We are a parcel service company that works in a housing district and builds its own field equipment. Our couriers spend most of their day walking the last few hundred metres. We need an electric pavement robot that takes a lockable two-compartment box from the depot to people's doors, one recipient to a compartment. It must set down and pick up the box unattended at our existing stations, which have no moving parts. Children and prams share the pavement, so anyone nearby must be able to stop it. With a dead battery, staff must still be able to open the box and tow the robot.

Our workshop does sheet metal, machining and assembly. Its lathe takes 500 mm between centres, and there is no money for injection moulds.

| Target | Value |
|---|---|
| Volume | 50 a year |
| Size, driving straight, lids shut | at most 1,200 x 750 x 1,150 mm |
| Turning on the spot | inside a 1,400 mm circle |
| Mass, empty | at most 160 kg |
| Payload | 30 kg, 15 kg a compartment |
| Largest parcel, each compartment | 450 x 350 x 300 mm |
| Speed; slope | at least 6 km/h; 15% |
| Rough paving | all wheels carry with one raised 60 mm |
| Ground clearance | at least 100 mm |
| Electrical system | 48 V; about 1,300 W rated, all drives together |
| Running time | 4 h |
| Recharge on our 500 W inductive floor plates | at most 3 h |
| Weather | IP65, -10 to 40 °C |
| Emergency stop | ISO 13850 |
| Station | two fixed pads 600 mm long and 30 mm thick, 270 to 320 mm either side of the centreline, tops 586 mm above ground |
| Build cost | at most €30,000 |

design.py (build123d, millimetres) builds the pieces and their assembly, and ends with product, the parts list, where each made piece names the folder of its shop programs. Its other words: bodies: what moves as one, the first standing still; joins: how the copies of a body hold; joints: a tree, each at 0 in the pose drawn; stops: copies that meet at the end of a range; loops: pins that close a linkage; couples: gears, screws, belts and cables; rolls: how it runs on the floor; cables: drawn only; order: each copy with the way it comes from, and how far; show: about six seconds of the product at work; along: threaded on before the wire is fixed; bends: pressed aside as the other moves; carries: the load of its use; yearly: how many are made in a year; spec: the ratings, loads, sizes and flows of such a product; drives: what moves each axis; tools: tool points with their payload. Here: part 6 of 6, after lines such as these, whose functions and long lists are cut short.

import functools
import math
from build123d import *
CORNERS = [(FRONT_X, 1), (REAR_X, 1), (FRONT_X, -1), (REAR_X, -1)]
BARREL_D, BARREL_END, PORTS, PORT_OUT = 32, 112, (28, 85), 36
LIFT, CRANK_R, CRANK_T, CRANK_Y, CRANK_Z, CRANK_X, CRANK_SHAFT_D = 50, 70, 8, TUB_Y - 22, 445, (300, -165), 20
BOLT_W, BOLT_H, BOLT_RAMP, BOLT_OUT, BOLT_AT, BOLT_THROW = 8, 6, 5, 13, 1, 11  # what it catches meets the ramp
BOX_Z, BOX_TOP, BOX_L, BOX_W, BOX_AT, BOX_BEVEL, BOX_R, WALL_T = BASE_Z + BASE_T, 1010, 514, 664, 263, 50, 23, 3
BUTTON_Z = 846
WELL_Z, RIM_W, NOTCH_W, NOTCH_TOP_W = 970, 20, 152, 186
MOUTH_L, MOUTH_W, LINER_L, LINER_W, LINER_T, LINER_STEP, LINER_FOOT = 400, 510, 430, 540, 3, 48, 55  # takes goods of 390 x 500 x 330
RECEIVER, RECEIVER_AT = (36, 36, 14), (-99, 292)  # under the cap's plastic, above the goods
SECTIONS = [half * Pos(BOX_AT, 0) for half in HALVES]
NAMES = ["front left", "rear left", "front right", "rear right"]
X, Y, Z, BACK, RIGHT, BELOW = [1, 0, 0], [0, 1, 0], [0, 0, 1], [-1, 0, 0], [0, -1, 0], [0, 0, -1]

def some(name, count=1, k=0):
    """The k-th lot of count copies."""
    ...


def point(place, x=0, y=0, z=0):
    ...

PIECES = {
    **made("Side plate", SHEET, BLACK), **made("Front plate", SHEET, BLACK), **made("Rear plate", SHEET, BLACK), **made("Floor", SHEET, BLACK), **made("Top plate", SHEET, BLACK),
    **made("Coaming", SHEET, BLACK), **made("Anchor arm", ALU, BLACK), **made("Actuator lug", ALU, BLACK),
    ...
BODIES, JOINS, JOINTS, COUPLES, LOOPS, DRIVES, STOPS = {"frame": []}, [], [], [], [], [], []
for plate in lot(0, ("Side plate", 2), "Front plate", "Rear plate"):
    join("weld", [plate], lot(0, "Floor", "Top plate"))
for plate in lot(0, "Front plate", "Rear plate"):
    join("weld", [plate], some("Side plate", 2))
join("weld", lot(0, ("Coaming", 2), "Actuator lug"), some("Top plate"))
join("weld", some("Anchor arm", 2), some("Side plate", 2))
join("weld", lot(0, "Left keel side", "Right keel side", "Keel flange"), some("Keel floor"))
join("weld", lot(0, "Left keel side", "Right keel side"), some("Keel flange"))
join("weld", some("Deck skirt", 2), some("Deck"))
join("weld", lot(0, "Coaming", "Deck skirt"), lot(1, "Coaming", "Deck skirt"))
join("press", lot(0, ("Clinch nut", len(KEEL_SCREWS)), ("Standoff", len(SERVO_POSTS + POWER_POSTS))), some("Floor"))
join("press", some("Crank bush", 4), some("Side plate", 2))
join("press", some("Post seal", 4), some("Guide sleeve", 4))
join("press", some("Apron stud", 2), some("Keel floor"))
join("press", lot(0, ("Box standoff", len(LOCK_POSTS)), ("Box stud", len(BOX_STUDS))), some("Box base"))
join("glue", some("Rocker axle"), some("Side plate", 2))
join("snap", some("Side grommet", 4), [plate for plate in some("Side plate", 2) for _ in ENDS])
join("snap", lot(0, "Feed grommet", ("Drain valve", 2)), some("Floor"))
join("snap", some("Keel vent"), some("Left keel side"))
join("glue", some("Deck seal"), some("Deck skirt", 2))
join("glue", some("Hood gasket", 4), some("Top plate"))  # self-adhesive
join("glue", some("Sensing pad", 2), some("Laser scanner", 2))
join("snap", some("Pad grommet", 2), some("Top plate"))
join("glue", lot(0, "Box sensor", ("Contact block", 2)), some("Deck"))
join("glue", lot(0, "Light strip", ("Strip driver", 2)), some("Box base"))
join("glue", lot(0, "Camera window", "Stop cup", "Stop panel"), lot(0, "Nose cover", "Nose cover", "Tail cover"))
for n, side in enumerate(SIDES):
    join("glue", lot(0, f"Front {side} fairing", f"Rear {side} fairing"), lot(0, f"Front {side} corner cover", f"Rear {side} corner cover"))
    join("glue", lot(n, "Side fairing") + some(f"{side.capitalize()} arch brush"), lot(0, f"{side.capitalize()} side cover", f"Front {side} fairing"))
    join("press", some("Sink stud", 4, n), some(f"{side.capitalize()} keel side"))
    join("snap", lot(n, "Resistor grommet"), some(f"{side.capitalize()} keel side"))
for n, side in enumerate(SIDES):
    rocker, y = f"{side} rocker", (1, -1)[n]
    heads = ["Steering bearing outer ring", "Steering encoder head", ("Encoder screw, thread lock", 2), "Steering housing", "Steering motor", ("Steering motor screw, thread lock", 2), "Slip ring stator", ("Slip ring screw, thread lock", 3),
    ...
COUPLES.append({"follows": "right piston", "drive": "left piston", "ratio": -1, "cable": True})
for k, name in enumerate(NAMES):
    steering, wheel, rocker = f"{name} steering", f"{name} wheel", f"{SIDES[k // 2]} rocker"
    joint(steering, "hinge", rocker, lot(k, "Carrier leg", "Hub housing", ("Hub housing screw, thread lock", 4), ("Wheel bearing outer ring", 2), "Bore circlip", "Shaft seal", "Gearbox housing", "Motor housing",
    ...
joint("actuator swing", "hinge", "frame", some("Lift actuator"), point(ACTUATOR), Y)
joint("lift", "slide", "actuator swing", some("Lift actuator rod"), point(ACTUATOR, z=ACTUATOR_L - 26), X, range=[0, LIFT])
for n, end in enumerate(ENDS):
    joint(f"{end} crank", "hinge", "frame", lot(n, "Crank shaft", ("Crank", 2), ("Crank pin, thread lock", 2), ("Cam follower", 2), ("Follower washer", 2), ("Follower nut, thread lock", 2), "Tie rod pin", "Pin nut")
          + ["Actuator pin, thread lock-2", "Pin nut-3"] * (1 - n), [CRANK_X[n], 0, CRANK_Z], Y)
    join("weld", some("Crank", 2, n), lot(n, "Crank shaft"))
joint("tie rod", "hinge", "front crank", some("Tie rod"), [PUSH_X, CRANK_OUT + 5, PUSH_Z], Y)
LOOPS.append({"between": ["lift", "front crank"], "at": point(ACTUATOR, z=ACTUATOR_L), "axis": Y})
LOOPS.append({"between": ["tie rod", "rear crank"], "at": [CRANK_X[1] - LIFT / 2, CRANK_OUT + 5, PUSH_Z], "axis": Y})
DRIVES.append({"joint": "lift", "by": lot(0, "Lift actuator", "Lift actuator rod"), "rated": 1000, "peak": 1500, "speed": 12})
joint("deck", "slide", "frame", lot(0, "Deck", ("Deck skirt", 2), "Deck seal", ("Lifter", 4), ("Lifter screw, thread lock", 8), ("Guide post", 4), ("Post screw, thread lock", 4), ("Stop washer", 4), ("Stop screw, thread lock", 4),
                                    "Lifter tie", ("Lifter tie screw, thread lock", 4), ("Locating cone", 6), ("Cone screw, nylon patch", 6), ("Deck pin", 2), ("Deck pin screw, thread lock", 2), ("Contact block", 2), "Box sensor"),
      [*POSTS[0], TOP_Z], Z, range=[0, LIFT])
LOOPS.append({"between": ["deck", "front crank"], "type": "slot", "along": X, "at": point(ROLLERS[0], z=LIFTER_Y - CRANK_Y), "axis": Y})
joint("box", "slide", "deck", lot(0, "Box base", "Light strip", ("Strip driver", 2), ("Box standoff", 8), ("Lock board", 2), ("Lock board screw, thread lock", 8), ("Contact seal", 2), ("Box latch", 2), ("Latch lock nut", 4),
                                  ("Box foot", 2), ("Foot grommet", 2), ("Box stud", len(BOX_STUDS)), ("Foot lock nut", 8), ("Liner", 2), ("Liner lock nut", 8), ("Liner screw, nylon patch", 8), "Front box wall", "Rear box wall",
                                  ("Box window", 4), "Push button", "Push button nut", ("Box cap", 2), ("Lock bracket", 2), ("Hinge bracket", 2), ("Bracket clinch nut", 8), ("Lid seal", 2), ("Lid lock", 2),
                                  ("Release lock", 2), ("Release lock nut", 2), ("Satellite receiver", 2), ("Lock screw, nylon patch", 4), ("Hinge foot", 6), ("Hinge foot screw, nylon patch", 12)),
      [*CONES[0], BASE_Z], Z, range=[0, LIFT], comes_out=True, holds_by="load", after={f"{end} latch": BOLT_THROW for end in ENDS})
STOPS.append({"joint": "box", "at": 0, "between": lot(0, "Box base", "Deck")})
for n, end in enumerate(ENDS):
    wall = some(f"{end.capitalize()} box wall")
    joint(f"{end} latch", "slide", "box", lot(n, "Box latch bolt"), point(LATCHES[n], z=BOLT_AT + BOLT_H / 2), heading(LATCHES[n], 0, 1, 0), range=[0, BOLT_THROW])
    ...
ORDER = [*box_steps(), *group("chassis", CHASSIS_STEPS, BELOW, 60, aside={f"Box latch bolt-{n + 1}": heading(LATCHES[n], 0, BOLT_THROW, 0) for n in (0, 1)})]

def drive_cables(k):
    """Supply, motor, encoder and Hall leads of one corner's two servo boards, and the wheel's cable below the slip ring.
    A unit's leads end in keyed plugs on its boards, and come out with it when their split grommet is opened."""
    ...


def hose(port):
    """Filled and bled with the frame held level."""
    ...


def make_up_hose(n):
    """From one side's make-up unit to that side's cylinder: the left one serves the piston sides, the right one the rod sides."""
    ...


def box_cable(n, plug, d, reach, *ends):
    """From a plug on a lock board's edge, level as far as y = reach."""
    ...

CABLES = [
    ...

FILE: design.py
    *[box_cable(n, "receiver", 3, 170, (8, 170, 585), (8, 292, 585), (8, 292, 620), (-200, 292, 620), (-200, 292, 780), (*RECEIVER_AT, 780), (*RECEIVER_AT, WELL_Z - WALL_T - RECEIVER[2])) for n in (0, 1)],
    box_cable(0, "button", 4, 284, (-40, 284, 640), (-190, 284, 640), (-190, 284, 740), (0, 284, 740), (0, 284, BUTTON_Z), (0, BOX_W / 2 - 24, BUTTON_Z)),
    *[line for k in range(len(CORNERS)) for line in drive_cables(k)],
    *[hose(port) for port in PORTS],
    *[make_up_hose(n) for n in (0, 1)],
]

product = {
    "name": "Four-wheeled pavement parcel delivery robot with exchangeable box",
    "yearly": 50,
    "pieces": PIECES,
    "bodies": BODIES,
    "joins": JOINS,
    "joints": JOINTS,
    "stops": STOPS,
    "loops": LOOPS,
    "couples": COUPLES,
    "bends": [[buffer, "Top plate-1"] for buffer in some("Buffer", 4)],
    "drives": DRIVES,
    "tools": [{"on": f"Liner-{n + 1}", "at": point(SECTIONS[n], z=BOX_Z + LINER_STEP + LINER_T), "payload_kg": 15} for n in (0, 1)],
    "carries": [{"on": some("Liner", 2), "newtons": 300}],
    "rolls": {"along": X, "wheels": [[f"{name} wheel", f"Tyre-{k + 1}"] for k, name in enumerate(NAMES)]},
    "cables": CABLES,
    "order": ORDER,
    "show": [
        {"move": {"roll": 500}, "seconds": 1.2},
        {"move": {f"{name} steering": 90 for name in NAMES}, "seconds": 0.8},
        {"move": {f"{name} steering": 0 for name in NAMES}, "seconds": 0.8},
        {"move": {"lift": LIFT}, "seconds": 1},
        {"move": {"front latch": BOLT_THROW, "rear latch": BOLT_THROW}, "seconds": 0.3},
        {"move": {"front lock": BOLT_THROW, "rear lock": BOLT_THROW}, "seconds": 0.4},
        {"move": {"front lid": 100, "rear lid": 100}, "seconds": 1.2},
        {"light": True, "seconds": 0.5},
    ],
    "spec": {"size": [1040, 670, 1010], "grams": 120000, "volts": 48, "watts": 1300, "ip": 65, "run_hours": 4, "use": "vehicle, outdoor"},
}
